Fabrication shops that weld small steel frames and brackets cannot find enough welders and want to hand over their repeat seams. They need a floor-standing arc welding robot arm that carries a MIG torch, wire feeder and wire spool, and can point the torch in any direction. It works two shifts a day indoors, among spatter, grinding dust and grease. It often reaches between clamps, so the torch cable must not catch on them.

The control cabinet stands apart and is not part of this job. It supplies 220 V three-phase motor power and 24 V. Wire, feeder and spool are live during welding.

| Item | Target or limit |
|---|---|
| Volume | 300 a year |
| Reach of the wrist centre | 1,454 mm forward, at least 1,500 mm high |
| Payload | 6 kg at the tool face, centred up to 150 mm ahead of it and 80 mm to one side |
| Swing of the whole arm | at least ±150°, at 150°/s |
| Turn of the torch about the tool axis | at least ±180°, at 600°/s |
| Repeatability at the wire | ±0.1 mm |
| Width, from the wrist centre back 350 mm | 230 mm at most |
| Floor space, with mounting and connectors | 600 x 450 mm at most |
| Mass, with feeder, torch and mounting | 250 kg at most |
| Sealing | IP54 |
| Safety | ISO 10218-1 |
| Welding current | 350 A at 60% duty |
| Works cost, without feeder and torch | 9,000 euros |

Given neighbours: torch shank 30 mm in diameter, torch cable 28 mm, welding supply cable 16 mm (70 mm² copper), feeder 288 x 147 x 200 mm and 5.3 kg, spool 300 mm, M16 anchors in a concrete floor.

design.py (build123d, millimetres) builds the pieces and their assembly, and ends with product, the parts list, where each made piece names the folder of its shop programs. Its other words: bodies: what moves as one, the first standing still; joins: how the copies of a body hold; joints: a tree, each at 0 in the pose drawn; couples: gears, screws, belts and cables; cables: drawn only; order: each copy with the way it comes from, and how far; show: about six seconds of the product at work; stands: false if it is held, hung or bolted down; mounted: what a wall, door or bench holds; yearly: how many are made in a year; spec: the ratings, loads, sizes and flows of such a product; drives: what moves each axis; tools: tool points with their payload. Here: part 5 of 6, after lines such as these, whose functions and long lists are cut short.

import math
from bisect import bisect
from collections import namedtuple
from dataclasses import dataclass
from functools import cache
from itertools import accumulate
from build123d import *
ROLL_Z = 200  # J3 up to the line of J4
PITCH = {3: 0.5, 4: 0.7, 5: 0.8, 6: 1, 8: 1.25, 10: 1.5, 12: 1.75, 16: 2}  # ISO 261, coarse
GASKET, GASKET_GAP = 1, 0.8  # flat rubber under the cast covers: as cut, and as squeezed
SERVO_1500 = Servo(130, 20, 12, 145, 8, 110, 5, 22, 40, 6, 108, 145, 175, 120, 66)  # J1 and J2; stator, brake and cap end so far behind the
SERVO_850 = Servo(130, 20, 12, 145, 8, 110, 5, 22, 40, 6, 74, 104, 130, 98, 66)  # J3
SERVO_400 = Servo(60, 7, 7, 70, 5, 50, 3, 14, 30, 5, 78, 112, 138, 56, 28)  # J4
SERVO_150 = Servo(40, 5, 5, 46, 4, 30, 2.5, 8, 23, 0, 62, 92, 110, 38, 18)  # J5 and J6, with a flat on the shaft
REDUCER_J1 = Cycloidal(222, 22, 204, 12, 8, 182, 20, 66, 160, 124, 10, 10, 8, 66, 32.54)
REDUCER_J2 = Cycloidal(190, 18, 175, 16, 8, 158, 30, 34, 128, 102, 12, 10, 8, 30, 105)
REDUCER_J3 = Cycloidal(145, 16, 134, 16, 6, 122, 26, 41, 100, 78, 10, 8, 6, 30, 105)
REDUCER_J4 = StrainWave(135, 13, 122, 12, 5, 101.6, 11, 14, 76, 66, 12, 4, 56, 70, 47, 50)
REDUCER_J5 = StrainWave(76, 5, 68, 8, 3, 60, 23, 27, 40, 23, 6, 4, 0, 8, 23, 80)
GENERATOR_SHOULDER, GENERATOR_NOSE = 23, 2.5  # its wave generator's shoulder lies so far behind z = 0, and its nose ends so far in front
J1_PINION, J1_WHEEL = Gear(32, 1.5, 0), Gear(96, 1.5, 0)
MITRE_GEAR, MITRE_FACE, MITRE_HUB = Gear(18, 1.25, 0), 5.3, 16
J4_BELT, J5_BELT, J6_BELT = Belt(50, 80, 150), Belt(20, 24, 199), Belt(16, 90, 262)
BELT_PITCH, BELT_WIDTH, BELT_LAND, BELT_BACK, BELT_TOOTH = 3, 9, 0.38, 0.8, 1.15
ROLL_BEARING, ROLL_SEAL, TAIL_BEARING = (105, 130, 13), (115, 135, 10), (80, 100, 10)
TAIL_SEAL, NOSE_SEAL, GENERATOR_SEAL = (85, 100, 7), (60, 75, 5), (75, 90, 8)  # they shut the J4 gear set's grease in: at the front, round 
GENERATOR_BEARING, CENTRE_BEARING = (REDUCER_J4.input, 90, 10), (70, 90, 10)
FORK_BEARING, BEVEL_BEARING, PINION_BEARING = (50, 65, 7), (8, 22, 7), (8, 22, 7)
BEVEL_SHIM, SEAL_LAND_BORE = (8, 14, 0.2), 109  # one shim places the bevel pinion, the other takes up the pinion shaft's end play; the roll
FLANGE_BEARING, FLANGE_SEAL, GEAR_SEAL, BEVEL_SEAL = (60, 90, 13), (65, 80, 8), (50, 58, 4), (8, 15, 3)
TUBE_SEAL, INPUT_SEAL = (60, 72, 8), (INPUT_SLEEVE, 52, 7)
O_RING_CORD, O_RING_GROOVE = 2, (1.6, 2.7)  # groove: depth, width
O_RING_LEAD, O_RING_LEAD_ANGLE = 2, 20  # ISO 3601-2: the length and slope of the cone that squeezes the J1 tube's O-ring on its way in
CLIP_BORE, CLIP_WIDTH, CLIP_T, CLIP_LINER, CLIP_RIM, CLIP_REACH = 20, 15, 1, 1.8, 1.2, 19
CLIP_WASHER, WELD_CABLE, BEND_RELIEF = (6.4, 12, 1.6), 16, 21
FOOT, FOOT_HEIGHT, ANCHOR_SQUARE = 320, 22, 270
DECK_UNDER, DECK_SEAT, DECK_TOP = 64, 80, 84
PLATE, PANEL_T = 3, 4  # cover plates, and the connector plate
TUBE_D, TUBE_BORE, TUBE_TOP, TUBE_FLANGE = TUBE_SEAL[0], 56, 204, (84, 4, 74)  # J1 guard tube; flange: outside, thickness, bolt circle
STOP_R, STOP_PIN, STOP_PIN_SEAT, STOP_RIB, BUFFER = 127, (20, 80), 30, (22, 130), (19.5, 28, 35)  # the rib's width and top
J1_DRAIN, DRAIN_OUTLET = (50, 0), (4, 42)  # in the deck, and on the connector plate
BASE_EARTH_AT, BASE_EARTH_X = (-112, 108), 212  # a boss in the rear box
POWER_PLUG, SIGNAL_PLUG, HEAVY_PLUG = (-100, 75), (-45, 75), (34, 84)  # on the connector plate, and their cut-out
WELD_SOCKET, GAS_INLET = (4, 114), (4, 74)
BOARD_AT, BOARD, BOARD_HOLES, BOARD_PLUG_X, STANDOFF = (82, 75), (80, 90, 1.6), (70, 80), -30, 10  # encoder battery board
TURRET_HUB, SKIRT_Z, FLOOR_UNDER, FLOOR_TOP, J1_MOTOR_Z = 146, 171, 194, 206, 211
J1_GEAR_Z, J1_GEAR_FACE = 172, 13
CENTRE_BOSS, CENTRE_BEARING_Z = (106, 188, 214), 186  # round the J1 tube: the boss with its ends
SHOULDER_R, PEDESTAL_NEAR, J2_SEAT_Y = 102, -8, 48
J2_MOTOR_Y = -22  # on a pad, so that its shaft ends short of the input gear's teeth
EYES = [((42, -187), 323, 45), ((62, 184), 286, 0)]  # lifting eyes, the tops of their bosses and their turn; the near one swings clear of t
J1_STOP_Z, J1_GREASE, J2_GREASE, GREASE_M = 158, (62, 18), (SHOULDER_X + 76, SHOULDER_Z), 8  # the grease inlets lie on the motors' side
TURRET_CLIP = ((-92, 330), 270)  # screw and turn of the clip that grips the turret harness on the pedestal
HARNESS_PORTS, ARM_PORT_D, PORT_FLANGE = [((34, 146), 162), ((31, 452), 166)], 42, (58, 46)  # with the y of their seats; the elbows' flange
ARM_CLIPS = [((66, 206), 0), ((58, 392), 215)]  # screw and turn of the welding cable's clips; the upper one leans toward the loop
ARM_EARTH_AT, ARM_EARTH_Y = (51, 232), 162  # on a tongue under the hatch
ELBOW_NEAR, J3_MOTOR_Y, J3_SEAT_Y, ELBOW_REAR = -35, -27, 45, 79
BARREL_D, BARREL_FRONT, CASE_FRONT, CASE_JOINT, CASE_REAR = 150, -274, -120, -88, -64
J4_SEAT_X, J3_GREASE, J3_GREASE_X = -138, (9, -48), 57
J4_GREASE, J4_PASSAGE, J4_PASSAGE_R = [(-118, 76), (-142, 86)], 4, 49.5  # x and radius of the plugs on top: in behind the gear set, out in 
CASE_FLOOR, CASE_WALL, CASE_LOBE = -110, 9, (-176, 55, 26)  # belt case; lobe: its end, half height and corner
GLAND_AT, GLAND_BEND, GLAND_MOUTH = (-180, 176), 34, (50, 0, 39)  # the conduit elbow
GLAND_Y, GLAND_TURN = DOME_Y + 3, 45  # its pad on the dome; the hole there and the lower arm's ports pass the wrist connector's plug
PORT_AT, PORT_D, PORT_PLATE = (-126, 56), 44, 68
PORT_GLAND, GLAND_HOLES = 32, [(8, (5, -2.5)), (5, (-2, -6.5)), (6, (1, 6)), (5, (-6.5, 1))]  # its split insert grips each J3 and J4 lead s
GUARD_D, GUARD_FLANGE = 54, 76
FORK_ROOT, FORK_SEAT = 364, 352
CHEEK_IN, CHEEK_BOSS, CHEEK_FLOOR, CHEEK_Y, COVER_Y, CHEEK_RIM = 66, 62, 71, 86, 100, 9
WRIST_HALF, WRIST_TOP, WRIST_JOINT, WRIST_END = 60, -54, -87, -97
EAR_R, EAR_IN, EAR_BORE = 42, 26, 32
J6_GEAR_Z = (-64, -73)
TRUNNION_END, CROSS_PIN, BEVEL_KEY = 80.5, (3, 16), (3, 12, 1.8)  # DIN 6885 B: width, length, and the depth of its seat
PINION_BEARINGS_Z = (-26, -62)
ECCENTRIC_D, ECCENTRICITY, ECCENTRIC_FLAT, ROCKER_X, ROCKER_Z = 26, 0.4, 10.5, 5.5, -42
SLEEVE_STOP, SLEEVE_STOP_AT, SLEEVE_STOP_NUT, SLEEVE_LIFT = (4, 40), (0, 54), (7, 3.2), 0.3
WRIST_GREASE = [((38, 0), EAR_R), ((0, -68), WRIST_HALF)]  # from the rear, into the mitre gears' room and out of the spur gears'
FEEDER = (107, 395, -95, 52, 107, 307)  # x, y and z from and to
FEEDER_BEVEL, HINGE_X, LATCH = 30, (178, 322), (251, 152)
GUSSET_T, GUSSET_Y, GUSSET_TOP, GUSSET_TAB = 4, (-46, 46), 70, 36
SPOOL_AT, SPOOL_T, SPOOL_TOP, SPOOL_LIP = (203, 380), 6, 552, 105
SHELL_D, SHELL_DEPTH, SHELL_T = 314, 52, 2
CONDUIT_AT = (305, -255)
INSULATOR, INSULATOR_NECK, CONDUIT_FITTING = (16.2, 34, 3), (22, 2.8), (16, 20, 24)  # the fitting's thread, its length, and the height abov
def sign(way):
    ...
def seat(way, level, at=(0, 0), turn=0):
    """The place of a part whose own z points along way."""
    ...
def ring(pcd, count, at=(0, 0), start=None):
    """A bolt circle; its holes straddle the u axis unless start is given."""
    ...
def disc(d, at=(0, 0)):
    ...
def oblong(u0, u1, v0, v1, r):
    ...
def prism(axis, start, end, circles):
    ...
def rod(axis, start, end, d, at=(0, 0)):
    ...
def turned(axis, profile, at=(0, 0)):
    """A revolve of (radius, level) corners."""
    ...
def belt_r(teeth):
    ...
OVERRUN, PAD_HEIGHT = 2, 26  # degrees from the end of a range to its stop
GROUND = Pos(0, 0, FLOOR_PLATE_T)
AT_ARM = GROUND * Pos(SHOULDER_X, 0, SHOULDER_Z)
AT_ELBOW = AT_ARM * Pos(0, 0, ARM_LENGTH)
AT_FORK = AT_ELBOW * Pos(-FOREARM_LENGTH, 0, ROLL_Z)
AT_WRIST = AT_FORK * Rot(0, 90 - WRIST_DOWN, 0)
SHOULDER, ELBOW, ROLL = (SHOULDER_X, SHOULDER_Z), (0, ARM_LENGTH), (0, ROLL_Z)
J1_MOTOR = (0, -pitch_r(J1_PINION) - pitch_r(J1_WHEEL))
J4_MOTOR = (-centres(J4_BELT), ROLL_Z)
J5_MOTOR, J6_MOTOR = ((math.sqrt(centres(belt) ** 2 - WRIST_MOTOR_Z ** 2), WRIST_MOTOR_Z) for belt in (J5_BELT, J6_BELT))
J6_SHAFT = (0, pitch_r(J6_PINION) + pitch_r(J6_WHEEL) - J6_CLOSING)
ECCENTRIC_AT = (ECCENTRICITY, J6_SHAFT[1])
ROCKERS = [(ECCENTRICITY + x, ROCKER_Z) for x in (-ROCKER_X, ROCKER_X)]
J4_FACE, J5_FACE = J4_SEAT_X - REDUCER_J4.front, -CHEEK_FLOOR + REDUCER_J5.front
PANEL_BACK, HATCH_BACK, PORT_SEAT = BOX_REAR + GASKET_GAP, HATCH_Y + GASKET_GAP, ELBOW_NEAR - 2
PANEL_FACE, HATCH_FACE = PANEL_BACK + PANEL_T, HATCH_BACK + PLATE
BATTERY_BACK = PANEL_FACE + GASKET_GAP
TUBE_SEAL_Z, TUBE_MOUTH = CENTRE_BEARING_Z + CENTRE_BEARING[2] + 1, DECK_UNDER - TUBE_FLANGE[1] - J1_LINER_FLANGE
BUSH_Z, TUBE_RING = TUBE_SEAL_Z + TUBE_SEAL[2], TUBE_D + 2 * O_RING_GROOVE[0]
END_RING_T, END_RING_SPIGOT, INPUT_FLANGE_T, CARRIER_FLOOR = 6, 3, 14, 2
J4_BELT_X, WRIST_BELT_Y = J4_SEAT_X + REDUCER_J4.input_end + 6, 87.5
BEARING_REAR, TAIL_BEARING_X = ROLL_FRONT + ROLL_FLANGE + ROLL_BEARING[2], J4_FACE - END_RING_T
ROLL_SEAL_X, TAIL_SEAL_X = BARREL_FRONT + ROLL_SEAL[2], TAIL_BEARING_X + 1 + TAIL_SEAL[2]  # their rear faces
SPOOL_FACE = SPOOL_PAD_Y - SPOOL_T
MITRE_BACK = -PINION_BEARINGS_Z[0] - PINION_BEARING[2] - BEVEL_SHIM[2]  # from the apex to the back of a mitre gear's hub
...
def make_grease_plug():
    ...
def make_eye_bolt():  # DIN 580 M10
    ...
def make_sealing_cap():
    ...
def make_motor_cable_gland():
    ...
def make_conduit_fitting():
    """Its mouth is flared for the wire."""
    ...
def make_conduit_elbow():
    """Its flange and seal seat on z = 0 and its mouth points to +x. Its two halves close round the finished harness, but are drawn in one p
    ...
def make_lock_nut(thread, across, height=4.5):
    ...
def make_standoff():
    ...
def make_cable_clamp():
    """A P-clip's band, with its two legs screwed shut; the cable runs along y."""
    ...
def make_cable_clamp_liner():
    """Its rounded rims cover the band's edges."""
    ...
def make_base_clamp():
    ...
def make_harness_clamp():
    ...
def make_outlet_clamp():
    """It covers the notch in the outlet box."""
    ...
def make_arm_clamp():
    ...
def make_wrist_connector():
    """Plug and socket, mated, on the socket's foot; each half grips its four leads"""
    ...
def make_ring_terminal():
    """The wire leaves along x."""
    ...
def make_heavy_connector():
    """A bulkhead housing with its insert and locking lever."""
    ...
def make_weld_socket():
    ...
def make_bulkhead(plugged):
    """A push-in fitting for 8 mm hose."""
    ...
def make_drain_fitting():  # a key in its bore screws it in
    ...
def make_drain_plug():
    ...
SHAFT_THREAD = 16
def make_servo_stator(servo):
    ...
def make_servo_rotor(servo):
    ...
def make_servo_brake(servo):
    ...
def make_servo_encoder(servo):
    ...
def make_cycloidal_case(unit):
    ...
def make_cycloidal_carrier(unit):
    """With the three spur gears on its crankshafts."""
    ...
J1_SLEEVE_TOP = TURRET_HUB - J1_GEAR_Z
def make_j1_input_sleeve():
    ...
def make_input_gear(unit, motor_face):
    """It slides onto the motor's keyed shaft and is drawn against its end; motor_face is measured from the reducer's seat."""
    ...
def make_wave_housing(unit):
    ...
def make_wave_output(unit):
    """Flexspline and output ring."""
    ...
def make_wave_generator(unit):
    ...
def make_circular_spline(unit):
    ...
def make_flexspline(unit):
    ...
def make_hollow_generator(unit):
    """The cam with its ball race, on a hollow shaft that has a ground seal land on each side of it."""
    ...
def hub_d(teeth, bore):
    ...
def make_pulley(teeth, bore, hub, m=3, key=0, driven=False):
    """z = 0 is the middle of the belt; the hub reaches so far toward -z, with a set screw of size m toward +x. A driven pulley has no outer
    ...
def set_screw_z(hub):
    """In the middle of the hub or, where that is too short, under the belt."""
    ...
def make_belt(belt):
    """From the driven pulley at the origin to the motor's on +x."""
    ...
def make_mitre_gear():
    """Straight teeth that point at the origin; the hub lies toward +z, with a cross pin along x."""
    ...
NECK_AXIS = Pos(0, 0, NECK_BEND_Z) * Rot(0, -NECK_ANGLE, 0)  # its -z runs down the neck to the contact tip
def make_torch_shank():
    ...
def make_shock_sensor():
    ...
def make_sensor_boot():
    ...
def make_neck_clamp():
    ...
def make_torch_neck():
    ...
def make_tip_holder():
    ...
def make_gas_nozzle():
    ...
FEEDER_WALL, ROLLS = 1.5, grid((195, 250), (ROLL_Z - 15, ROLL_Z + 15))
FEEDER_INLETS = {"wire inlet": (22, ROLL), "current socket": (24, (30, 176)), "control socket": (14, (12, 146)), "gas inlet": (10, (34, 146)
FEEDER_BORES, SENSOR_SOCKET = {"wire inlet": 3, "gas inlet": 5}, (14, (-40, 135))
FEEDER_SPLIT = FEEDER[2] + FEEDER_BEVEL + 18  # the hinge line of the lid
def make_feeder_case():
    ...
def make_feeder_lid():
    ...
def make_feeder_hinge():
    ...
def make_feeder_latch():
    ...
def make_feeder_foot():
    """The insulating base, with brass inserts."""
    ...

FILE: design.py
def make_feeder_drive():
    """Torch connector and, behind it, roll plate, four rolls, pressure arms, worm gear and motor."""
    x0, z0 = FEEDER[0], FEEDER[4]
    with BuildPart() as drive:
        add([prism("Y", 7, 17, oblong(150, 295, z0 + FEEDER_WALL, 262, 1)), prism("Y", 17, 49, oblong(185, 260, 170, 255, 10)), rod("X", 260, 365, 44, (27, 232))])
        add([rod("Y", -10, 7, 14, (u, 248)) for u in (165, 280)])
        add(prism("Y", -9, 7, oblong(158, 287, 236, 250, 5)))
        add([rod("Y", start, end, d, p) for p in ROLLS for start, end, d in ((-8, 7, 10), (-6, 6, 29))])
        add(turned("X", [(2, x0 - 22), (12, x0 - 22), (12, x0 - 12), (14, x0 - 12), (14, x0 - 4), (24, x0 - 4), (24, x0), (11, x0), (11, 160), (5, 160), (5, 178),
                         (2, 178)], ROLL))
    return drive.part


@cache
def make_feeder_socket(d, length, bore=0):
    with BuildPart() as socket:
        turn(chamfered([(bore / 2, -10), (d / 2, -10), (d / 2, 0), (d / 2 + 3, 0), (d / 2 + 3, length, 1), (bore / 2, length)]))
    return socket.part


# ================================================================ bought: spool hub with friction brake; z runs outward from the shell
def make_spool_spindle():
    with BuildPart() as spindle:
        turn([(0, 0), (36, 0), (36, 13), (10, 13), (10, 100), (18, 100), (18, 106), (0, 106)])
        drill(SHELL_CUTS[0].points, SPINDLE_SCREWS.m, 0, 13)
    return spindle.part


def make_spool_hub():
    nut = 124  # clear of an EN ISO 544 S300 spool, 103 wide
    with BuildPart() as hub:
        turn(chamfered([(10.05, 13), (63, 13, 1), (63, 20, 2), (25, 23), (25, 100), (18.5, 100), (10.05, 100)]))
        add([rod("Z", 20, 40, 9, (-44.5, 0)), turned("Z", [(18.5, 100), (25, 100), (25, nut + 18), (23, nut + 20), (0, nut + 20), (0, nut + 16), (18.5, nut + 16)])])
        add(prism("Z", nut, nut + 16, disc(84)).cut(rod("Z", nut, nut + 16, 37)))  # the spool nut, with finger flutes
        drill(ring(98, 8), 22, nut, nut + 16)
    return hub.part


# ================================================================ assembly
AT_J1 = GROUND * seat("-Z", TURRET_HUB)

AT_J2, AT_J3 = GROUND * seat("+Y", J2_SEAT_Y, SHOULDER), AT_ELBOW * seat("+Y", J3_SEAT_Y)
AT_J4, AT_J5 = AT_ELBOW * seat("-X", J4_SEAT_X, ROLL), seat("+Y", -CHEEK_FLOOR)
J1_PHASE, BEVEL_PHASE, HALF_TURN = 180 / J1_PINION.teeth, 180 / MITRE_GEAR.teeth, Rot(0, 0, 180)
AT_M1, AT_M2 = GROUND * seat("-Z", J1_MOTOR_Z, J1_MOTOR, -90), GROUND * seat("+Y", J2_MOTOR_Y, SHOULDER, 180)
AT_M3, AT_M4 = AT_ELBOW * seat("+Y", J3_MOTOR_Y, turn=180), AT_ELBOW * seat("+X", CASE_FLOOR, J4_MOTOR)
AT_M5, AT_M6 = AT_FORK * seat("-Y", -CHEEK_FLOOR, J5_MOTOR), AT_FORK * seat("+Y", CHEEK_FLOOR, J6_MOTOR)
AT_WRIST_MOTORS = [AT_M5, AT_M6 * Rot(0, 0, -90)]  # the leads of J5 leave upward, those of J6 to the rear
AT_J1_PINION = GROUND * seat("+Z", J1_GEAR_Z - 1, J1_MOTOR, 90 + J1_PHASE)
AT_J4_PULLEY = AT_ELBOW * seat("-X", J4_BELT_X, J4_MOTOR, 180)
AT_J5_PULLEYS = [AT_FORK * seat("-Y", -WRIST_BELT_Y, at) for at in (J5_MOTOR, (0, 0))]
AT_BEVEL_SHAFT = AT_WRIST * seat("+Y", 0, turn=BEVEL_PHASE)
AT_J6_PULLEYS = [AT_FORK * seat("+Y", WRIST_BELT_Y, J6_MOTOR), AT_BEVEL_SHAFT * Pos(0, 0, WRIST_BELT_Y)]
AT_PINION_SHAFT = AT_WRIST * Pos(*J6_SHAFT, 0)
AT_SHELL = GROUND * seat("-Y", SPOOL_FACE, SPOOL_AT)
AT_GLAND = AT_ELBOW * seat("+Y", GLAND_Y, GLAND_AT, GLAND_TURN)
AT_PORTS = [AT_ARM * seat("+Y", face, at, turn) for (at, face), turn in zip(HARNESS_PORTS, PORT_TURNS)]
AT_CLIPS = [*(AT_ARM * seat("+Y", HATCH_FACE, *clip) for clip in ARM_CLIPS), GROUND * seat("-Y", PEDESTAL_NEAR, *TURRET_CLIP)]
AT_CABLE_GLAND, AT_ROLL = AT_ELBOW * seat("-Y", PORT_SCREWS.level, PORT_AT), AT_ELBOW * seat("-X", J4_FACE, ROLL)
AT_EARTHS = [GROUND * seat("+X", BASE_EARTH_X, BASE_EARTH_AT, -90), AT_ARM * seat("+Y", ARM_EARTH_Y, ARM_EARTH_AT, 180)]
AT_INSULATORS = [GROUND * seat("+Z", SPOOL_TOP, CONDUIT_AT), GROUND * seat("-Z", SPOOL_TOP - SPOOL_T, CONDUIT_AT)]
AT_MITRES = [AT_BEVEL_SHAFT * Pos(0, 0, J6_SHAFT[1]), AT_PINION_SHAFT * seat("-Z", 0)]
J4_HUB, J5_HUB, J6_HUB, WRIST_HUB = 10, 11, WRIST_BELT_Y - TRUNNION_END, 12.5  # from the middle of the belt to the end of a pulley's hub
BEVEL_BEARINGS_Y = (WRIST_HALF + BEVEL_SEAT, TRUNNION_END - BEVEL_BEARING[2])
J4_KEY_TOP, J1_KEY_TOP = (s.shaft / 2 + s.key * 0.42 for s in (SERVO_400, SERVO_1500))


def set_screw(frame, z, tip, m, length):
    return frame * seat("+X", tip + length, (0, z)) * make_set_screw(m, length)


def on_panel(at):
    return GROUND * seat("+X", PANEL_FACE, at)


def feeder_inlet(name):
    d, at = FEEDER_INLETS[name]
    return AT_ELBOW * seat("+X", FEEDER[1], at) * make_feeder_socket(d, 14, FEEDER_BORES.get(name, 0))


def belt_slope(motor):
    return math.degrees(math.atan2(motor[1], motor[0]))


# name: (screws, frame, body)
SCREWS = {
    "Anchor bolt": (ANCHORS, GROUND, "base"),
    "J1 carrier screw": (J1_CARRIER_SCREWS, GROUND, "base"),
    "Connector plate screw": (PANEL_SCREWS, GROUND, "base"),
    "Connector screw": (PLUG_SCREWS, GROUND, "base"),
    "J1 tube screw": (TUBE_SCREWS, GROUND, "base"),
    "Base clamp screw": (BASE_CLAMP_SCREWS, GROUND, "base"),
    "Bottom cover screw": (BOTTOM_SCREWS, GROUND, "base"),
    "Base earth screw": (BASE_EARTH_SCREWS, GROUND, "base"),
    "Board screw": (BOARD_SCREWS, GROUND, "base"),
    "Battery cover screw": (BATTERY_SCREWS, GROUND, "base"),
    "J1 gear screw": (J1_GEAR_SCREWS, GROUND, "J1 input"),
    "J1 case screw": (J1_CASE_SCREWS, GROUND, "turret"),
    "J1 motor screw": (J1_MOTOR_SCREWS, GROUND, "turret"),
    "J2 stop screw": (J2_STOPS.screws, GROUND, "turret"),
    "J2 draw screw": (J2_DRAW_SCREWS, GROUND, "J2 rotor"),
    "J2 case screw": (J2_CASE_SCREWS, GROUND, "turret"),
    "J2 motor screw": (J2_MOTOR_SCREWS, GROUND, "turret"),
    "Harness clamp screw": (HARNESS_SCREWS, GROUND, "turret"),
    "Turret clamp screw": (TURRET_CLAMP_SCREWS, GROUND, "turret"),
    "Outlet clamp screw": (OUTLET_CLAMP_SCREWS, GROUND, "turret"),
    "Outlet screw": (OUTLET_SCREWS, GROUND, "turret"),
    "Spool bracket screw": (SPOOL_SCREWS, GROUND, "turret"),
    "Spindle screw": (SPINDLE_SCREWS, GROUND, "turret"),
    "J2 carrier screw": (J2_CARRIER_SCREWS, AT_ARM, "lower arm"),
    "J3 carrier screw": (J3_CARRIER_SCREWS, AT_ARM, "lower arm"),
    "Hatch screw": (HATCH_SCREWS, AT_ARM, "lower arm"),
    "Clamp screw": (CLAMP_SCREWS, AT_ARM, "lower arm"),
    "Arm clamp screw": (ARM_CLAMP_SCREWS, AT_ARM, "lower arm"),
    "Arm earth screw": (ARM_EARTH_SCREWS, AT_ARM, "lower arm"),
    "Lower port screw": (LOWER_PORT_SCREWS, AT_ARM, "lower arm"),
    "Upper port screw": (UPPER_PORT_SCREWS, AT_ARM, "lower arm"),
    "J3 stop screw": (J3_STOPS.screws, AT_ELBOW, "elbow"),
    "J3 draw screw": (J3_DRAW_SCREWS, AT_ELBOW, "J3 rotor"),
    "J3 case screw": (J3_CASE_SCREWS, AT_ELBOW, "elbow"),
    "J3 motor screw": (J3_MOTOR_SCREWS, AT_ELBOW, "elbow"),
    "Cable plate screw": (PORT_SCREWS, AT_ELBOW, "elbow"),
    "Wrist connector screw": (BREAK_PLUG_SCREWS, AT_ELBOW, "elbow"),
    "Dome screw": (DOME_SCREWS, AT_ELBOW, "elbow"),
    "Conduit gland screw": (GLAND_SCREWS, AT_ELBOW, "elbow"),
    "J4 case screw": (J4_CASE_SCREWS, AT_ELBOW, "elbow"),
    "J4 plate screw": (J4_PLATE_SCREWS, AT_ELBOW, "elbow"),
    "J4 motor screw": (J4_MOTOR_SCREWS, AT_ELBOW, "elbow"),
    "Belt cover screw": (CASE_SCREWS, AT_ELBOW, "elbow"),
    "Guard tube screw": (GUARD_SCREWS, AT_ELBOW, "elbow"),
    "Gusset screw": (GUSSET_SCREWS, AT_ELBOW, "elbow"),
    "Feeder screw": (FEEDER_SCREWS, AT_ELBOW, "elbow"),
    "Feeder tail screw": (TAIL_SCREWS, AT_ELBOW, "elbow"),
    "J4 pulley screw": (J4_PULLEY_SCREWS, AT_ELBOW, "J4 input"),
    "Roll shaft screw": (ROLL_SCREWS, AT_ELBOW, "forearm"),
    "Forearm screw": (FORK_SCREWS, AT_FORK, "forearm"),
    "J5 case screw": (J5_CASE_SCREWS, AT_FORK, "forearm"),
    "Retainer screw": (RETAINER_SCREWS, AT_FORK, "forearm"),
    "J5 plate screw": (J5_PLATE_SCREWS, AT_FORK, "forearm"),
    "J6 plate screw": (J6_PLATE_SCREWS, AT_FORK, "forearm"),
    "J5 motor screw": (J5_MOTOR_SCREWS, AT_FORK, "forearm"),
    "J6 motor screw": (J6_MOTOR_SCREWS, AT_FORK, "forearm"),
    "Near cover screw": (NEAR_COVER_SCREWS, AT_FORK, "forearm"),
    "Far cover screw": (FAR_COVER_SCREWS, AT_FORK, "forearm"),
    "J5 output screw": (J5_OUTPUT_SCREWS, AT_WRIST, "wrist"),
    "Trunnion screw": (TRUNNION_SCREWS, AT_WRIST, "wrist"),
    "Wrist cap screw": (CAP_SCREWS, AT_WRIST, "wrist"),
    "Flange screw": (FLANGE_SCREWS, AT_WRIST, "flange"),
    "Holder screw": (HOLDER_SCREWS, AT_WRIST, "flange"),
    "Pinch screw": (PINCH_SCREWS, AT_WRIST, "flange"),
}


def fitted(name):
    screws, frame, _ = SCREWS[name]
    return screws.on(frame)


if __name__ == "__main__":
    assembly = Compound(children=[
        GROUND * make_floor_plate(),  # Floor plate-1
        *FOOT_DOWELS.on(GROUND),  # Foot dowel
        *FOOT_DIAMOND_DOWELS.on(GROUND),  # Foot diamond dowel
        GROUND * make_base(),  # Base-1
        *[GROUND * Pos(*p, FOOT_HEIGHT) * make_ring(17, 30, 3) for p in ANCHORS.points],  # Anchor washer
        GROUND * Pos(0, 0, DECK_UNDER) * make_j1_guard_tube(),  # J1 guard tube-1
        GROUND * Pos(0, 0, DECK_UNDER + O_RING_LEAD + O_RING_GROOVE[1] / 2) * make_o_ring(TUBE_RING),  # Tube O-ring-1
        GROUND * Pos(0, 0, TUBE_MOUTH) * make_j1_liner(),  # J1 liner-1
        GROUND * make_base_clamp(),  # Base clamp-1
        GROUND * make_bottom_cover(),  # Bottom cover-1
        GROUND * make_base_cable_seal(),  # Base cable seal-1
        *[GROUND * seat("-Z", DECK_UNDER + 2, p) * make_drain_plug() for p in CLAMPING_HOLES],  # Drain plug
        GROUND * seat("-Z", DECK_UNDER, J1_DRAIN) * make_drain_fitting(),  # J1 grease fitting-1
        *[at * make_shim(*LOCK_WASHER) for at in AT_EARTHS],  # Earth washer
        *[at * Pos(0, 0, LOCK_WASHER[2]) * make_ring_terminal() for at in AT_EARTHS],  # Earth terminal
        *J1_DOWELS.on(GROUND),  # J1 dowel
        GROUND * make_connector_plate(),  # Connector plate-1
        GROUND * make_connector_plate_gasket(),  # Connector plate gasket-1
        *[on_panel(p) * make_heavy_connector() for p in (POWER_PLUG, SIGNAL_PLUG)],  # Heavy connector
        on_panel(WELD_SOCKET) * make_weld_socket(),  # Welding socket-1
        GROUND * seat("-X", PANEL_BACK, WELD_SOCKET) * make_lock_nut(24, 30),  # Welding socket nut-1
        on_panel(GAS_INLET) * make_bulkhead(False),  # Gas inlet-1
        GROUND * seat("-X", PANEL_BACK, GAS_INLET) * make_lock_nut(14, 19),  # Gas inlet nut-1
        on_panel(DRAIN_OUTLET) * make_bulkhead(True),  # J1 grease outlet-1
        GROUND * seat("-X", PANEL_BACK, DRAIN_OUTLET) * make_lock_nut(14, 19),  # J1 grease outlet nut-1
        GROUND * make_battery_cover(),  # Battery cover-1
        GROUND * make_battery_cover_gasket(),  # Battery cover gasket-1
        *[GROUND * seat("-X", BATTERY_BACK, p) * make_standoff() for p in BOARD_SCREWS.points],  # Standoff
        GROUND * seat("-X", BATTERY_BACK - STANDOFF, BOARD_AT) * make_battery_board(),  # Battery board-1
        AT_J1 * make_cycloidal_carrier(REDUCER_J1),  # J1 reducer carrier-1
        AT_J1 * make_cycloidal_case(REDUCER_J1),  # J1 reducer case-1
        AT_J1 * make_j1_input_sleeve(),  # J1 reducer input sleeve-1
        AT_J1 * Pos(0, 0, -6) * make_o_ring(REDUCER_J1.body),  # J1 O-ring-1
        GROUND * Pos(0, 0, J1_GEAR_Z) * make_j1_centre_gear(),  # J1 centre gear-1
        GROUND * Pos(0, 0, CENTRE_BEARING_Z) * make_outer_ring(CENTRE_BEARING),  # Centre bearing outer ring-1
        GROUND * Pos(0, 0, CENTRE_BEARING_Z) * make_inner_ring(CENTRE_BEARING),  # Centre bearing inner ring-1
        GROUND * make_turret(),  # Turret-1
        GROUND * seat("-Z", TUBE_SEAL_Z + TUBE_SEAL[2]) * make_lip_seal(TUBE_SEAL),  # Tube seal-1
        GROUND * Pos(0, 0, BUSH_Z) * make_tube_bush(),  # Tube bush-1
        GROUND * seat("-Z", J1_STOP_Z + STOP_PIN_SEAT, J1_STOP) * make_ring(0, *STOP_PIN),  # J1 stop pin-1
        GROUND * Pos(*J1_STOP, J1_STOP_Z + STOP_PIN_SEAT - STOP_PIN[1] + 2) * make_ring(*BUFFER),  # Buffer-1
        *[at * make_stop_pad(J2_STOPS) for at in J2_STOPS.places(GROUND)],  # J2 stop pad
        *[at * make_stop_plate(J2_STOPS) for at in J2_STOPS.places(GROUND)],  # J2 stop plate
        *[GROUND * seat("+Z", top, p, turn) * make_eye_bolt() for p, top, turn in EYES],  # Lifting eye
        GROUND * seat("-Y", PEDESTAL_NEAR + 1, J2_GREASE) * make_grease_plug(),  # J2 grease plug-1
        GROUND * Pos(*J1_GREASE, FLOOR_TOP - 1) * make_grease_plug(),  # J1 grease plug-1
        GROUND * make_harness_clamp(),  # Harness clamp-1
        GROUND * make_outlet_clamp(),  # Outlet clamp-1
        GROUND * make_outlet_cover(),  # Outlet cover-1
        *[at * make_servo_stator(SERVO_1500) for at in (AT_M1, AT_M2)],  # Large motor stator
        *[at * make_servo_rotor(SERVO_1500) for at in (AT_M1 * Rot(0, 0, -J1_PHASE), AT_M2)],  # Large motor rotor
        *[at * make_servo_brake(SERVO_1500) for at in (AT_M1, AT_M2)],  # Large motor brake
        *[at * make_servo_encoder(SERVO_1500) for at in (AT_M1, AT_M2)],  # Large motor encoder
        AT_J1_PINION * make_j1_pinion(),  # J1 pinion-1
        set_screw(AT_J1_PINION, 24, J1_KEY_TOP, 6, 6),  # J1 pinion set screw-1
        AT_J2 * make_cycloidal_case(REDUCER_J2),  # J2 reducer case-1
        AT_J2 * make_cycloidal_carrier(REDUCER_J2),  # J2 reducer carrier-1
        AT_J2 * HALF_TURN * make_input_gear(REDUCER_J2, J2_MOTOR_Y - J2_SEAT_Y),  # J2 reducer input gear-1
        AT_J2 * Pos(0, 0, -6) * make_o_ring(REDUCER_J2.body),  # J2 O-ring-1
        *[at * make_lip_seal(INPUT_SEAL) for at in (GROUND * seat("+Y", 0, SHOULDER), AT_ELBOW * seat("+Y", -17))],  # Input seal
        GROUND * make_spool_bracket(),  # Spool bracket-1
        AT_SHELL * make_spool_shell(),  # Spool shell-1
        AT_SHELL * Pos(0, 0, SHELL_T) * make_spool_spindle(),  # Spool spindle-1
        AT_SHELL * Pos(0, 0, SHELL_T) * make_spool_hub(),  # Spool hub-1
        *[at * make_insulator() for at in AT_INSULATORS],  # Conduit insulator
        AT_INSULATORS[0] * Pos(0, 0, INSULATOR[2]) * make_conduit_fitting(),  # Conduit fitting-1
        AT_INSULATORS[1] * Pos(0, 0, INSULATOR[2]) * make_lock_nut(CONDUIT_FITTING[0], 20),  # Conduit fitting nut-1
        AT_ARM * make_lower_arm(),  # Lower arm-1
        *J2_DOWELS.on(AT_ARM),  # J2 dowel
        *J3_DOWELS.on(AT_ARM),  # J3 dowel
        *[at * make_conduit_elbow() for at in AT_PORTS],  # Port elbow
        *[AT_ARM * seat("+Y", screws.level, p) * make_grease_plug() for screws, points in zip((J2_CARRIER_SCREWS, J3_CARRIER_SCREWS), GREASE_HOLES) for p in points],  # Grease plug
        AT_ARM * make_arm_hatch(),  # Arm hatch-1
        AT_ARM * make_hatch_gasket(),  # Hatch gasket-1
        AT_ARM * make_arm_clamp(),  # Arm clamp-1
        *[at * make_cable_clamp() for at in AT_CLIPS],  # Cable clamp
        *[at * make_cable_clamp_liner() for at in AT_CLIPS],  # Cable clamp liner
        *[at * Pos(0, 0, 2 * CLIP_T) * make_ring(*CLIP_WASHER) for at in AT_CLIPS],  # Clamp washer
        AT_ELBOW * make_elbow_housing(),  # Elbow housing-1
        *[at * make_stop_pad(J3_STOPS) for at in J3_STOPS.places(AT_ELBOW)],  # J3 stop pad
        *[at * make_stop_plate(J3_STOPS) for at in J3_STOPS.places(AT_ELBOW)],  # J3 stop plate
        AT_ELBOW * seat("+X", J3_GREASE_X, J3_GREASE) * make_grease_plug(),  # J3 grease plug-1
        AT_J3 * make_cycloidal_case(REDUCER_J3),  # J3 reducer case-1
        AT_J3 * make_cycloidal_carrier(REDUCER_J3),  # J3 reducer carrier-1
        AT_J3 * HALF_TURN * make_input_gear(REDUCER_J3, J3_MOTOR_Y - J3_SEAT_Y),  # J3 reducer input gear-1
        AT_J3 * Pos(0, 0, -6) * make_o_ring(REDUCER_J3.body),  # J3 O-ring-1
        AT_M3 * make_servo_stator(SERVO_850),  # J3 motor stator-1
        AT_M3 * make_servo_rotor(SERVO_850),  # J3 motor rotor-1
        AT_M3 * make_servo_brake(SERVO_850),  # J3 motor brake-1
        AT_M3 * make_servo_encoder(SERVO_850),  # J3 motor encoder-1
        AT_ELBOW * make_cable_plate(),  # Cable plate-1
        AT_ELBOW * make_cable_plate_gasket(),  # Cable plate gasket-1
        AT_CABLE_GLAND * make_motor_cable_gland(),  # Motor cable gland-1
        AT_ELBOW * seat("+Y", PORT_SCREWS.level + PLATE, PORT_AT) * make_lock_nut(PORT_GLAND, 36),  # Motor cable gland nut-1
        AT_ELBOW * make_wrist_connector(),  # Wrist connector-1
        AT_ELBOW * make_side_dome(),  # Side dome-1
        AT_ELBOW * make_dome_gasket(),  # Dome gasket-1
        AT_GLAND * make_conduit_elbow(),  # Conduit gland-1
        AT_J4 * make_circular_spline(REDUCER_J4),  # J4 reducer housing-1
        AT_J4 * make_flexspline(REDUCER_J4),  # J4 reducer output-1
        AT_J4 * make_hollow_generator(REDUCER_J4),  # J4 reducer wave generator-1
        AT_J4 * make_j4_input_housing(),  # J4 input housing-1
        *[AT_J4 * Pos(0, 0, z) * make_outer_ring(GENERATOR_BEARING) for z in GENERATOR_BEARINGS_Z],  # Generator bearing outer ring
        *[AT_J4 * Pos(0, 0, z) * make_inner_ring(GENERATOR_BEARING) for z in GENERATOR_BEARINGS_Z],  # Generator bearing inner ring
        AT_J4 * make_generator_spacer(),  # Generator spacer-1
        AT_J4 * Pos(0, 0, INPUT_FACE - 1 - GENERATOR_SEAL[2]) * make_lip_seal(GENERATOR_SEAL),  # Generator seal-1
        AT_J4 * make_j4_seal_carrier(),  # J4 seal carrier-1

        AT_J4 * seat("-Z", GENERATOR_NOSE) * make_lip_seal(NOSE_SEAL),  # Nose seal-1
        *[AT_ELBOW * Pos(x, 0, ROLL_Z + r) * make_grease_plug() for x, r in J4_GREASE],  # J4 grease plug
        AT_ROLL * make_roll_shaft(),  # Roll shaft-1
        AT_ROLL * make_roll_shaft_end_ring(),  # Roll shaft end ring-1
        AT_ROLL * Pos(0, 0, SHIM_SEAT) * make_preload_shim(),  # Preload shim-1
        AT_ELBOW * seat("+X", TAIL_SEAL_X - TAIL_SEAL[2], ROLL) * make_lip_seal(TAIL_SEAL),  # Tail seal-1
        *J4_DOWELS.on(AT_ROLL),  # J4 dowel
        AT_ROLL * Pos(0, 0, ROLL_TAIL + O_RING_GROOVE[1] / 2) * make_o_ring(GUARD_RING),  # Guard O-ring-1
        AT_ROLL * Pos(0, 0, END_RING_T) * make_outer_ring(TAIL_BEARING),  # Tail bearing outer ring-1
        AT_ROLL * Pos(0, 0, END_RING_T) * make_inner_ring(TAIL_BEARING),  # Tail bearing inner ring-1
        AT_FORK * make_wrist_lead_grommet(),  # Wrist lead grommet-1
        AT_ELBOW * seat("-X", BEARING_REAR, ROLL) * make_outer_ring(ROLL_BEARING),  # Roll bearing outer ring-1
        AT_ELBOW * seat("-X", BEARING_REAR, ROLL) * make_inner_ring(ROLL_BEARING),  # Roll bearing inner ring-1
        AT_ELBOW * seat("+X", BARREL_FRONT, ROLL) * make_lip_seal(ROLL_SEAL),  # Roll seal-1
        AT_ELBOW * make_j4_motor_plate(),  # J4 motor plate-1
        AT_M4 * make_servo_stator(SERVO_400),  # J4 motor stator-1
        AT_M4 * HALF_TURN * make_servo_rotor(SERVO_400),  # J4 motor rotor-1
        AT_M4 * make_servo_brake(SERVO_400),  # J4 motor brake-1
        AT_M4 * make_servo_encoder(SERVO_400),  # J4 motor encoder-1
        AT_J4_PULLEY * make_pulley(J4_BELT.small, SERVO_400.shaft, J4_HUB, 4, SERVO_400.key),  # J4 motor pulley-1
        set_screw(AT_J4_PULLEY, set_screw_z(J4_HUB), J4_KEY_TOP, 4, 10),  # J4 pulley set screw-1
        AT_ELBOW * seat("+X", J4_BELT_X, ROLL) * make_pulley(J4_BELT.large, REDUCER_J4.bore, 0, driven=True),  # J4 reducer pulley-1
        AT_ELBOW * seat("+X", J4_BELT_X, ROLL, 180) * make_belt(J4_BELT),  # J4 belt-1
        AT_ELBOW * make_belt_cover(),  # Belt cover-1
        AT_ELBOW * make_belt_cover_gasket(),  # Belt cover gasket-1
        AT_ELBOW * seat("+X", CASE_REAR, ROLL) * make_j4_guard_tube(),  # J4 guard tube-1
        AT_ELBOW * make_near_gusset(),  # Near gusset-1
        AT_ELBOW * make_far_gusset(),  # Far gusset-1
        AT_ELBOW * make_feeder_rail(),  # Feeder rail-1
        *[AT_ELBOW * Pos(*p, TAIL_SCREWS.level) * make_ring(6.6, 18, GUSSET_TOP - TAIL_SCREWS.level) for p in TAIL_SCREWS.points],  # Insulating bush
        AT_ELBOW * make_feeder_foot(),  # Feeder foot-1
        AT_ELBOW * make_feeder_case(),  # Feeder case-1
        AT_ELBOW * make_feeder_lid(),  # Feeder lid-1
        AT_ELBOW * Pos(HINGE_X[0], FEEDER_SPLIT, FEEDER[5]) * make_feeder_hinge(),  # Feeder front hinge-1
        AT_ELBOW * Pos(HINGE_X[1], FEEDER_SPLIT, FEEDER[5]) * make_feeder_hinge(),  # Feeder rear hinge-1
        AT_ELBOW * seat("-Y", FEEDER[2], LATCH) * make_feeder_latch(),  # Feeder latch-1
        AT_ELBOW * make_feeder_drive(),  # Feeder drive-1
        AT_ELBOW * seat("-X", FEEDER[0], SENSOR_SOCKET[1]) * make_feeder_socket(SENSOR_SOCKET[0], 24),  # Feeder sensor socket-1
        feeder_inlet("wire inlet"),  # Feeder wire inlet-1
        feeder_inlet("current socket"),  # Feeder current socket-1
        feeder_inlet("control socket"),  # Feeder control socket-1
        feeder_inlet("gas inlet"),  # Feeder gas inlet-1
        AT_FORK * make_forearm(),  # Forearm-1
        *FORK_DOWELS.on(AT_FORK),  # Forearm dowel
        AT_FORK * make_near_cheek_cover(),  # Near cheek cover-1
        AT_FORK * make_far_cheek_cover(),  # Far cheek cover-1
        *[AT_FORK * Pos(0, y, 0) * make_cheek_gasket() for y in (-CHEEK_Y - GASKET, CHEEK_Y)],  # Cheek gasket
        AT_FORK * seat("+X", FORK_ROOT) * make_roll_seal_land(),  # Roll seal land-1
        *[at * make_wrist_motor_plate() for at in (AT_M5, AT_M6)],  # Wrist motor plate
        *[at * make_servo_stator(SERVO_150) for at in AT_WRIST_MOTORS],  # Wrist motor stator
        *[at * make_servo_rotor(SERVO_150) for at in (AT_M5, AT_M6)],  # Wrist motor rotor
        *[at * make_servo_brake(SERVO_150) for at in AT_WRIST_MOTORS],  # Wrist motor brake
        *[at * make_servo_encoder(SERVO_150) for at in AT_WRIST_MOTORS],  # Wrist motor encoder
        AT_J5_PULLEYS[0] * make_pulley(J5_BELT.small, SERVO_150.shaft, WRIST_HUB),  # J5 motor pulley-1
        AT_J5_PULLEYS[1] * make_pulley(J5_BELT.large, REDUCER_J5.input, J5_HUB, driven=True),  # J5 reducer pulley-1
        AT_J6_PULLEYS[0] * make_pulley(J6_BELT.small, SERVO_150.shaft, WRIST_HUB),  # J6 motor pulley-1
        AT_J6_PULLEYS[1] * make_pulley(J6_BELT.large, BEVEL_BEARING[0], J6_HUB, 5, BEVEL_KEY[0], driven=True),  # J6 input pulley-1
        *[set_screw(at, set_screw_z(hub), SHAFT_FLAT, 3, 4) for at, hub in zip(AT_J5_PULLEYS + AT_J6_PULLEYS, (WRIST_HUB, J5_HUB, WRIST_HUB))],  # Pulley set screw
        set_screw(AT_J6_PULLEYS[1], 0, KEY_SEAT + BEVEL_KEY[0], 5, 10),  # J6 pulley set screw-1
        AT_BEVEL_SHAFT * seat("+X", KEY_SEAT, (0, TRUNNION_END + BEVEL_KEY[1] / 2), 90) * make_key(),  # J6 pulley key-1
        AT_FORK * seat("-Y", -WRIST_BELT_Y, turn=belt_slope(J5_MOTOR)) * make_belt(J5_BELT),  # J5 belt-1
        AT_FORK * seat("+Y", WRIST_BELT_Y, turn=-belt_slope(J6_MOTOR)) * make_belt(J6_BELT),  # J6 belt-1
        AT_FORK * AT_J5 * make_wave_housing(REDUCER_J5),  # J5 reducer housing-1
        AT_WRIST * AT_J5 * make_wave_output(REDUCER_J5),  # J5 reducer output-1
        AT_FORK * AT_J5 * make_wave_generator(REDUCER_J5),  # J5 reducer wave generator-1
        AT_FORK * seat("-Y", CHEEK_FLOOR) * make_outer_ring(FORK_BEARING),  # Fork bearing outer ring-1
        AT_FORK * seat("-Y", CHEEK_FLOOR) * make_inner_ring(FORK_BEARING),  # Fork bearing inner ring-1
        AT_FORK * make_bearing_retainer(),  # Bearing retainer-1
        AT_WRIST * make_wrist_body(),  # Wrist body-1
        *J5_DOWELS.on(AT_WRIST),  # J5 dowel
        *[AT_WRIST * seat("+X", face - 3, at) * make_grease_plug() for at, face in WRIST_GREASE],  # J6 grease plug
        *[AT_WRIST * seat(way, sign(way) * EAR_IN) * make_sealing_cap() for way in ("-Y", "+Y")],  # Sealing cap
        AT_WRIST * seat("+Y", WRIST_HALF) * make_trunnion(),  # Trunnion-1
        *[AT_WRIST * seat("+Y", y) * make_outer_ring(BEVEL_BEARING) for y in BEVEL_BEARINGS_Y],  # Bevel bearing outer ring
        *[AT_WRIST * seat("+Y", y) * make_inner_ring(BEVEL_BEARING) for y in BEVEL_BEARINGS_Y],  # Bevel bearing inner ring
        AT_WRIST * seat("-Y", WRIST_HALF + BEVEL_SEAL_Z) * make_lip_seal(BEVEL_SEAL),  # Bevel seal-1
        AT_BEVEL_SHAFT * make_bevel_shaft(),  # Bevel shaft-1
        *[at * Pos(0, 0, MITRE_BACK) * make_shim(*BEVEL_SHIM) for at in AT_MITRES],  # Bevel shim
        AT_MITRES[0] * make_mitre_gear(),  # Bevel pinion-1
        AT_MITRES[1] * make_mitre_gear(),  # Bevel wheel-1
        *[at * seat("+X", -CROSS_PIN[1] / 2, (0, MITRE_PIN)) * make_ring(0, *CROSS_PIN) for at in AT_MITRES],  # Cross pin
        AT_PINION_SHAFT * make_j6_pinion_shaft(),  # J6 pinion shaft-1
        *[AT_PINION_SHAFT * Pos(0, 0, z) * make_outer_ring(PINION_BEARING) for z in PINION_BEARINGS_Z],  # Pinion bearing outer ring
        *[AT_PINION_SHAFT * Pos(0, 0, z) * make_inner_ring(PINION_BEARING) for z in PINION_BEARINGS_Z],  # Pinion bearing inner ring
        AT_PINION_SHAFT * Pos(0, 0, SPACER_Z) * make_inner_spacer(),  # Inner spacer-1
        AT_WRIST * Pos(*ECCENTRIC_AT, PINION_BEARINGS_Z[1]) * make_eccentric_sleeve(),  # Eccentric sleeve-1
        *[AT_WRIST * seat("+Y", J6_SHAFT[1] + ECCENTRIC_FLAT + 6, p) * make_set_screw(4, 6) for p in ROCKERS],  # Eccentric set screw
        AT_WRIST * seat("-Z", J6_GEAR_Z[0] + 2 + GEAR_SEAL[2]) * make_lip_seal(GEAR_SEAL),  # Gear seal-1
        AT_WRIST * make_j6_hollow_gear(),  # J6 hollow gear-1
        AT_WRIST * Pos(0, 0, WRIST_JOINT) * make_outer_ring(FLANGE_BEARING),  # Flange bearing outer ring-1
        AT_WRIST * Pos(0, 0, WRIST_JOINT) * make_inner_ring(FLANGE_BEARING),  # Flange bearing inner ring-1
        AT_WRIST * make_wrist_cap(),  # Wrist cap-1
        AT_WRIST * seat("-Z", PINION_BEARINGS_Z[1] - SLEEVE_STOP[1], SLEEVE_STOP_AT) * make_hex_bolt(*SLEEVE_STOP, SLEEVE_STOP_NUT[0]),  # Sleeve stop screw-1
        AT_WRIST * seat("-Z", WRIST_END, SLEEVE_STOP_AT) * make_lock_nut(SLEEVE_STOP[0], *SLEEVE_STOP_NUT),  # Sleeve stop nut-1
        AT_WRIST * Pos(0, 0, WRIST_END) * make_lip_seal(FLANGE_SEAL),  # Flange seal-1
        AT_WRIST * make_tool_flange(),  # Tool flange-1
        *J6_DOWELS.on(AT_WRIST),  # J6 dowel
        AT_WRIST * make_j6_liner(),  # J6 liner-1
        *TOOL_DOWELS.on(AT_WRIST),  # Tool dowel
        *TOOL_DIAMOND_DOWELS.on(AT_WRIST),  # Tool diamond dowel
        AT_WRIST * make_torch_holder(),  # Torch holder-1
        AT_WRIST * make_torch_shank(),  # Torch shank-1
        AT_WRIST * make_shock_sensor(),  # Shock sensor-1
        AT_WRIST * make_sensor_boot(),  # Sensor boot-1
        AT_WRIST * make_neck_clamp(),  # Neck clamp-1
        AT_WRIST * make_torch_neck(),  # Torch neck-1
        AT_WRIST * NECK_AXIS * make_tip_holder(),  # Contact tip-1
        AT_WRIST * NECK_AXIS * make_gas_nozzle(),  # Gas nozzle-1
        *fitted("Anchor bolt"),  # Anchor bolt
        *fitted("J1 carrier screw"),  # J1 carrier screw
        *fitted("Connector plate screw"),  # Connector plate screw
        *fitted("Connector screw"),  # Connector screw
        *fitted("J1 tube screw"),  # J1 tube screw
        *fitted("Base clamp screw"),  # Base clamp screw
        *fitted("Bottom cover screw"),  # Bottom cover screw
        *fitted("Base earth screw"),  # Base earth screw
        *fitted("Board screw"),  # Board screw
        *fitted("Battery cover screw"),  # Battery cover screw
        *fitted("J1 gear screw"),  # J1 gear screw
        *fitted("J1 case screw"),  # J1 case screw
        *fitted("J1 motor screw"),  # J1 motor screw
        *fitted("J2 stop screw"),  # J2 stop screw
        *fitted("J2 draw screw"),  # J2 draw screw
        *fitted("J2 case screw"),  # J2 case screw
        *fitted("J2 motor screw"),  # J2 motor screw
        *fitted("Harness clamp screw"),  # Harness clamp screw
        *fitted("Turret clamp screw"),  # Turret clamp screw
        *fitted("Outlet clamp screw"),  # Outlet clamp screw
        *fitted("Outlet screw"),  # Outlet screw
        *fitted("Spool bracket screw"),  # Spool bracket screw
        *fitted("Spindle screw"),  # Spindle screw
        *fitted("J2 carrier screw"),  # J2 carrier screw
        *fitted("J3 carrier screw"),  # J3 carrier screw
        *fitted("Hatch screw"),  # Hatch screw
        *fitted("Clamp screw"),  # Clamp screw
        *fitted("Arm clamp screw"),  # Arm clamp screw
        *fitted("Arm earth screw"),  # Arm earth screw
        *fitted("Lower port screw"),  # Lower port screw
        *fitted("Upper port screw"),  # Upper port screw
        *fitted("J3 stop screw"),  # J3 stop screw
        *fitted("J3 draw screw"),  # J3 draw screw
        *fitted("J3 case screw"),  # J3 case screw
        *fitted("J3 motor screw"),  # J3 motor screw
        *fitted("Cable plate screw"),  # Cable plate screw
        *fitted("Wrist connector screw"),  # Wrist connector screw
        *fitted("Dome screw"),  # Dome screw
        *fitted("Conduit gland screw"),  # Conduit gland screw
        *fitted("J4 case screw"),  # J4 case screw
        *fitted("J4 plate screw"),  # J4 plate screw
        *fitted("J4 motor screw"),  # J4 motor screw
        *fitted("Belt cover screw"),  # Belt cover screw
        *fitted("Guard tube screw"),  # Guard tube screw
        *fitted("Gusset screw"),  # Gusset screw
        *fitted("Feeder screw"),  # Feeder screw
        *fitted("Feeder tail screw"),  # Feeder tail screw
        *fitted("J4 pulley screw"),  # J4 pulley screw
        *fitted("Roll shaft screw"),  # Roll shaft screw
        *fitted("Forearm screw"),  # Forearm screw
        *fitted("J5 case screw"),  # J5 case screw
        *fitted("Retainer screw"),  # Retainer screw
        *fitted("J5 plate screw"),  # J5 plate screw
        *fitted("J6 plate screw"),  # J6 plate screw
        *fitted("J5 motor screw"),  # J5 motor screw
        *fitted("J6 motor screw"),  # J6 motor screw
        *fitted("Near cover screw"),  # Near cover screw
        *fitted("Far cover screw"),  # Far cover screw
        *fitted("J5 output screw"),  # J5 output screw
        *fitted("Trunnion screw"),  # Trunnion screw
        *fitted("Wrist cap screw"),  # Wrist cap screw
        *fitted("Flange screw"),  # Flange screw
        *fitted("Holder screw"),  # Holder screw
        *fitted("Pinch screw"),  # Pinch screw
    ])


# ================================================================ product
BLUE, BLACK = "#1f6fbd paint", "#26262a paint"
IRON, DUCTILE, CAST_ALUMINIUM, GEAR_STEEL, SHEET = "cast iron", "ductile iron", "aluminium A356", "case-hardening steel 16MnCr5", "mild steel S235"
MADE = {  # name: (material, finish)
    "Base": (IRON, BLUE), "Turret": (DUCTILE, BLUE), "Lower arm": (DUCTILE, BLUE),
    **dict.fromkeys(["Elbow housing", "Belt cover", "Side dome", "Forearm", "Near cheek cover", "Far cheek cover", "Wrist body"], (CAST_ALUMINIUM, BLUE)),
    **dict.fromkeys(["J1 pinion", "J1 centre gear", "J6 pinion shaft", "J6 hollow gear"], (GEAR_STEEL, "ground steel")),
    **dict.fromkeys(["Trunnion", "Inner spacer", "Eccentric sleeve", "Roll shaft end ring", "J1 guard tube"], ("steel C45", "bright steel")),
    "Tool flange": ("stainless steel 420", "bright steel"), "Roll shaft": ("aluminium 7075-T6", "aluminium"),
    **dict.fromkeys(["J4 guard tube", "J6 liner", "J1 liner", "Tube bush"], ("acetal (POM)", "#8d8a84 plastic")),
    "Roll seal land": ("stainless steel 420", "ground steel"), "Bevel shaft": ("alloy steel 42CrMo4", "bright steel"),  # the shaft from quenched and tempered bar
    "Wrist cap": ("aluminium 6061-T6", BLUE), **dict.fromkeys(["Torch holder", "J4 input housing", "J4 seal carrier"], ("aluminium 6061-T6", "aluminium")),
    **dict.fromkeys(["J4 motor plate", "Wrist motor plate", "Bearing retainer"], (SHEET, "zinc steel")),
    **dict.fromkeys(["Generator spacer", "Preload shim"], (SHEET, "bright steel")),
    **dict.fromkeys(["Connector plate", "Battery cover", "Arm hatch"], (SHEET, BLUE)), "Outlet cover": (SHEET, "#c8413a paint"),
    **dict.fromkeys(["Near gusset", "Far gusset", "Feeder rail", "Spool bracket", "Floor plate", "Cable plate", "Bottom cover"], (SHEET, "#3a3536 paint")),
    **dict.fromkeys(["Cheek gasket", "Belt cover gasket", "Dome gasket", "Connector plate gasket", "Hatch gasket", "Cable plate gasket", "Wrist lead grommet",
                     "Battery cover gasket"], ("rubber NBR", "black rubber")),
    "Base cable seal": ("foam", "black rubber"), "Spool shell": ("PETG", "clear"), "Battery board": ("FR4", "green"),
}


def bought(name, material, finish, grams=None, **more):
    return {"bought": name, "material": material, "finish": finish, **({"grams": grams} if grams else {}), **more}


def motor(prefix, name, grams, brake_finish=BLACK, **shaft):
    """Stator, rotor, brake and encoder of a servo motor, with their shares of its mass."""
    parts = (("stator", "aluminium", BLACK, 0.58), ("rotor", "steel", "bright steel", 0.2), ("brake", "steel", brake_finish, 0.17),
             ("encoder", "aluminium", "#2d2b2c plastic", 0.05))
    return {f"{prefix} {part}": bought(name + ", with shaft seal, thermal protector, 24 V brake and 17-bit multi-turn absolute encoder", material, finish,
                                       round(grams * share), **(shaft if part == "rotor" else {})) for part, material, finish, share in parts}


def cycloidal(joint, unit, name, grams, input_name, **input_threads):
    return {
        f"{joint} reducer case": bought(name, "alloy steel", BLUE, grams[0]),
        f"{joint} reducer carrier": bought(name, "alloy steel", "ground steel", grams[1],
                                           threads=threads(ring(unit.out_pcd, unit.out_count), unit.out_m, unit.front, unit.front - 18)),
        f"{joint} reducer {input_name}": bought(name, "alloy steel", "ground steel", grams[2], **input_threads),
        f"{joint} O-ring": bought(f"O-ring {unit.body - 6} x {O_RING_CORD}", "rubber NBR", "black rubber"),
    }


def strain_wave(joint, name, grams, tapped, holes):
    parts = (("housing", "alloy steel", "grey steel"), ("output", "bearing steel", "bright steel"), ("wave generator", "alloy steel", "bright steel"))
    return {f"{joint} reducer {part}": bought(name, material, finish, mass, **({"threads": holes} if part == tapped else {}))
            for (part, material, finish), mass in zip(parts, grams)}


def bearing(prefix, name, grams):
    return {f"{prefix} bearing {side} ring": bought(name, "bearing steel", "ground steel", round(grams * share, 1)) for side, share in (("outer", 0.65), ("inner", 0.35))}


def dowel(pins):
    diamond = f"diamond locating pin {pins.d} x {pins.length}, shank m6, relieved head {pins.reach} long, hardened and ground"
    return bought(diamond, "hardened steel, 60 HRC", "ground steel") if pins.centre else {"bought": f"ISO2338 {pins.d}x{pins.length}"}


def lip_seal(size):
    return bought("radial lip seal, shaft {} mm, bore {} mm, {} wide, nitrile".format(*size), "rubber NBR", "black rubber")


def pulley(teeth, bore, hub, m=3, driven=False):
    z = set_screw_z(hub)
    hole = [{"male": False, "d": m, "pitch": PITCH[m], "from": [bore / 2, 0, z], "to": [hub_d(teeth, bore) / 2 if z else round(belt_r(teeth) - 2), 0, z]}]
    return bought(f"{'single-' * driven}flanged pulley for HTD 3M belt, {teeth} teeth, 9 mm wide, bore {bore}", "aluminium", "aluminium", **({"threads": hole} if hub else {}))


def timing_belt(belt):
    return bought(f"timing belt round-tooth 3 mm, 9 wide, endless, {belt.teeth * BELT_PITCH} long, {belt.teeth} teeth", "rubber", "black rubber", flexible=True)


def through_wall(name, nut, part, d, pitch, reach, material, finish, start=0):
    """A fitting and the lock nut that holds it in a wall."""
    return {part: bought(name, material, finish, threads=threads([(0, 0)], d, start, -reach, True, pitch)),
            f"{part} nut": bought(nut, "brass", "nickel", threads=threads([(0, 0)], d, 0, 4.5, pitch=pitch))}


# name: (pins, the piece that they are pressed into)
DOWELS = {"Foot dowel": (FOOT_DOWELS, "Floor plate"), "Foot diamond dowel": (FOOT_DIAMOND_DOWELS, "Floor plate"), "J1 dowel": (J1_DOWELS, "Base"),
          "J2 dowel": (J2_DOWELS, "Lower arm"), "J3 dowel": (J3_DOWELS, "Lower arm"), "J4 dowel": (J4_DOWELS, "Roll shaft"),
          "Forearm dowel": (FORK_DOWELS, "Forearm"), "J5 dowel": (J5_DOWELS, "Wrist body"), "J6 dowel": (J6_DOWELS, "Tool flange"),
          "Tool dowel": (TOOL_DOWELS, "Tool flange"), "Tool diamond dowel": (TOOL_DIAMOND_DOWELS, "Tool flange")}
TORCH = "robot MIG torch 350 A, air cooled, 22 degree neck, with insulated shank and shock sensor"
WIRE_FEEDER, SPOOL_HUB = "robot MIG feeder unit, 24 V 80 W", "spool hub with friction brake, for 300 mm spools"
P_CLIP = f"rubber-lined steel fixing clip DIN 3016, {CLIP_BORE} x {CLIP_WIDTH}, for M6"
CENTRE_THREAD = threads([(0, 0)], J2_DRAW_SCREWS.m, SERVO_1500.shaft_length, SERVO_1500.shaft_length - SHAFT_THREAD)
PIECES = {
    **{name: {"folder": name.lower().replace(" ", "_"), "material": material, "finish": finish} for name, (material, finish) in MADE.items()},
    **{name: {"bought": f"ISO4762 M{s.m}x{s.length}", "finish": "zinc steel" if s.m < 5 else "blackened steel"} for name, (s, _, _) in SCREWS.items()},
    **motor("Large motor", "AC servo motor 130 frame, 220 V 1.5 kW, 7.2 N m, 3000 rpm at most", 8400, threads=CENTRE_THREAD),
    **motor("J3 motor", "AC servo motor 130 frame, 220 V 850 W, 4 N m, 3000 rpm at most", 6000, "aluminium", threads=CENTRE_THREAD),
    **motor("J4 motor", "AC servo motor 60 frame, 220 V 400 W, 1.27 N m, 5000 rpm at most", 1700, "aluminium"),
    **motor("Wrist motor", "AC servo motor 40 frame, 220 V 150 W, 0.48 N m, 6000 rpm at most", 800),
    **cycloidal("J1", REDUCER_J1, "cycloidal reducer, hollow, size 50, 32.54 to 1, 490 N m", (4700, 8200, 600), "input sleeve",
                threads=threads(J1_GEAR_SCREWS.points, J1_GEAR_SCREWS.m, J1_SLEEVE_TOP, J1_SLEEVE_TOP + 8.5)),
    **cycloidal("J2", REDUCER_J2, "cycloidal reducer, size 60, 105 to 1, 600 N m", (3700, 5000, 200), "input gear"),
    **cycloidal("J3", REDUCER_J3, "cycloidal reducer, size 25, 105 to 1, 245 N m", (1700, 2500, 300), "input gear"),
    **strain_wave("J4", "strain wave reducer, flat gear set 40 without housing, hollow shaft of 56 bore, 50 to 1, 96 N m", (600, 150, 620), "wave generator",
                  threads(ring(64, 6), J4_PULLEY_SCREWS.m, -REDUCER_J4.input_end, 10 - REDUCER_J4.input_end)),
    **strain_wave("J5", "strain wave reducer, unit 17 with input shaft, 80 to 1, 22 N m", (360, 150, 110), "output",
                  threads(ring(REDUCER_J5.out_pcd, REDUCER_J5.out_count), REDUCER_J5.out_m, REDUCER_J5.front, REDUCER_J5.front - 11.5)),
    **bearing("Centre", "thin section bearing 70 x 90 x 10, radial, 12.7 kN", 138),
    **bearing("Generator", "thin section bearing 70 x 90 x 10, radial, 12.7 kN, sealed", 138),
    **bearing("Tail", "thin section bearing 80 x 100 x 10, angular contact 25 degrees, 14 kN, sealed", 152),
    **bearing("Roll", "thin section bearing 105 x 130 x 13, angular contact 25 degrees, 21 kN, sealed", 330),
    **bearing("Fork", "thin section bearing 50 x 65 x 7, radial, 6.1 kN, sealed", 52),
    **bearing("Flange", "slim slewing bearing with crossed rollers, bore 60, outside 90, 13 wide, 24.3 kN", 300),
    **bearing("Pinion", "BEARING 608", 12),
    **bearing("Bevel", "BEARING 608", 12),
    "Tube seal": lip_seal(TUBE_SEAL), "Input seal": lip_seal(INPUT_SEAL), "Roll seal": lip_seal(ROLL_SEAL), "Gear seal": lip_seal(GEAR_SEAL),
    "Flange seal": lip_seal(FLANGE_SEAL), "Bevel seal": lip_seal(BEVEL_SEAL),
    "Tail seal": lip_seal(TAIL_SEAL), "Nose seal": lip_seal(NOSE_SEAL), "Generator seal": lip_seal(GENERATOR_SEAL),
    "Sealing cap": bought(f"bore sealing cap {EAR_BORE} x 4, nbr on steel", "rubber NBR", "black rubber"),
    "J4 motor pulley": pulley(J4_BELT.small, SERVO_400.shaft, J4_HUB, 4), "J4 reducer pulley": pulley(J4_BELT.large, REDUCER_J4.bore, 0, driven=True),
    "J5 motor pulley": pulley(J5_BELT.small, SERVO_150.shaft, WRIST_HUB), "J5 reducer pulley": pulley(J5_BELT.large, REDUCER_J5.input, J5_HUB, driven=True),
    "J6 motor pulley": pulley(J6_BELT.small, SERVO_150.shaft, WRIST_HUB), "J6 input pulley": pulley(J6_BELT.large, BEVEL_BEARING[0], J6_HUB, 5, driven=True),
    "J4 belt": timing_belt(J4_BELT), "J5 belt": timing_belt(J5_BELT), "J6 belt": timing_belt(J6_BELT),
    **dict.fromkeys(["Bevel pinion", "Bevel wheel"],
                    bought(f"mitre gear, module {MITRE_GEAR.module}, {MITRE_GEAR.teeth} teeth, case hardened, lapped as a pair", "alloy steel", "blackened steel")),
    "Cross pin": bought("hardened dowel pin {} m6 x {}, steel, ISO 8734".format(*CROSS_PIN), "hardened steel, 60 HRC", "ground steel", 0.89),
    "J6 pulley key": bought("parallel key DIN6885 B {0} x {0} x {1}, steel C45".format(*BEVEL_KEY), "steel C45", "bright steel", 0.85),
    "Bevel shim": bought("shim ring 8 x 14 x 0.2, steel, DIN 988", "steel strip, cold rolled", "steel", 0.16),
    **{f"{name} O-ring": bought(f"O-ring {d - 1} x {O_RING_CORD}", "rubber NBR", "black rubber") for name, d in (("Tube", TUBE_D), ("Guard", GUARD_D))},
    "Drain plug": bought("push-in drain plug for an 8 mm hole, sintered polyethylene", "HDPE", "white plastic"),
    "Earth terminal": bought("crimp ring terminal M5 without sleeve, 2.5 mm2", "copper, tinned", "tin", 0.76),
    "Earth washer": bought("toothed lock washer DIN 6797 A 5.3", "spring steel", "zinc steel", 0.25),
    "J6 pulley set screw": {"bought": "ISO4026 M5x10"},
    **{name: dowel(pins) for name, (pins, _) in DOWELS.items()},
    "J1 stop pin": {"bought": "ISO2338 {}x{}".format(*STOP_PIN)}, "Anchor washer": {"bought": "ISO7089 M16"},
    "J1 pinion set screw": {"bought": "ISO4026 M6x6"}, "J4 pulley set screw": {"bought": "ISO4026 M4x10"}, "Pulley set screw": {"bought": "ISO4026 M3x4"},
    "Eccentric set screw": {"bought": "ISO4026 M4x6"}, "Sleeve stop screw": {"bought": "ISO4017 M{}x{}".format(*SLEEVE_STOP)},
    "Sleeve stop nut": {"bought": f"ISO4032 M{SLEEVE_STOP[0]}"},
    "Buffer": bought("polyurethane sleeve {} x {} x {}, 90 Shore A".format(*BUFFER), "TPU", "black rubber"),
    **{f"{joint} stop {part}": bought(f"polyurethane buffer block {s.reach[1] - s.reach[0]} x {s.pad} x {PAD_HEIGHT}, 95 Shore A, bonded to a steel fixing plate", *look)
       for joint, s in (("J2", J2_STOPS), ("J3", J3_STOPS)) for part, *look in (("pad", "TPU", "black rubber"), ("plate", "steel", "zinc steel"))},
    "J1 grease fitting": bought("push-in fitting M8 for 8 mm hose, with hexagon socket", "brass", "nickel", threads=threads([(0, 0)], GREASE_M, 0, -7, True)),
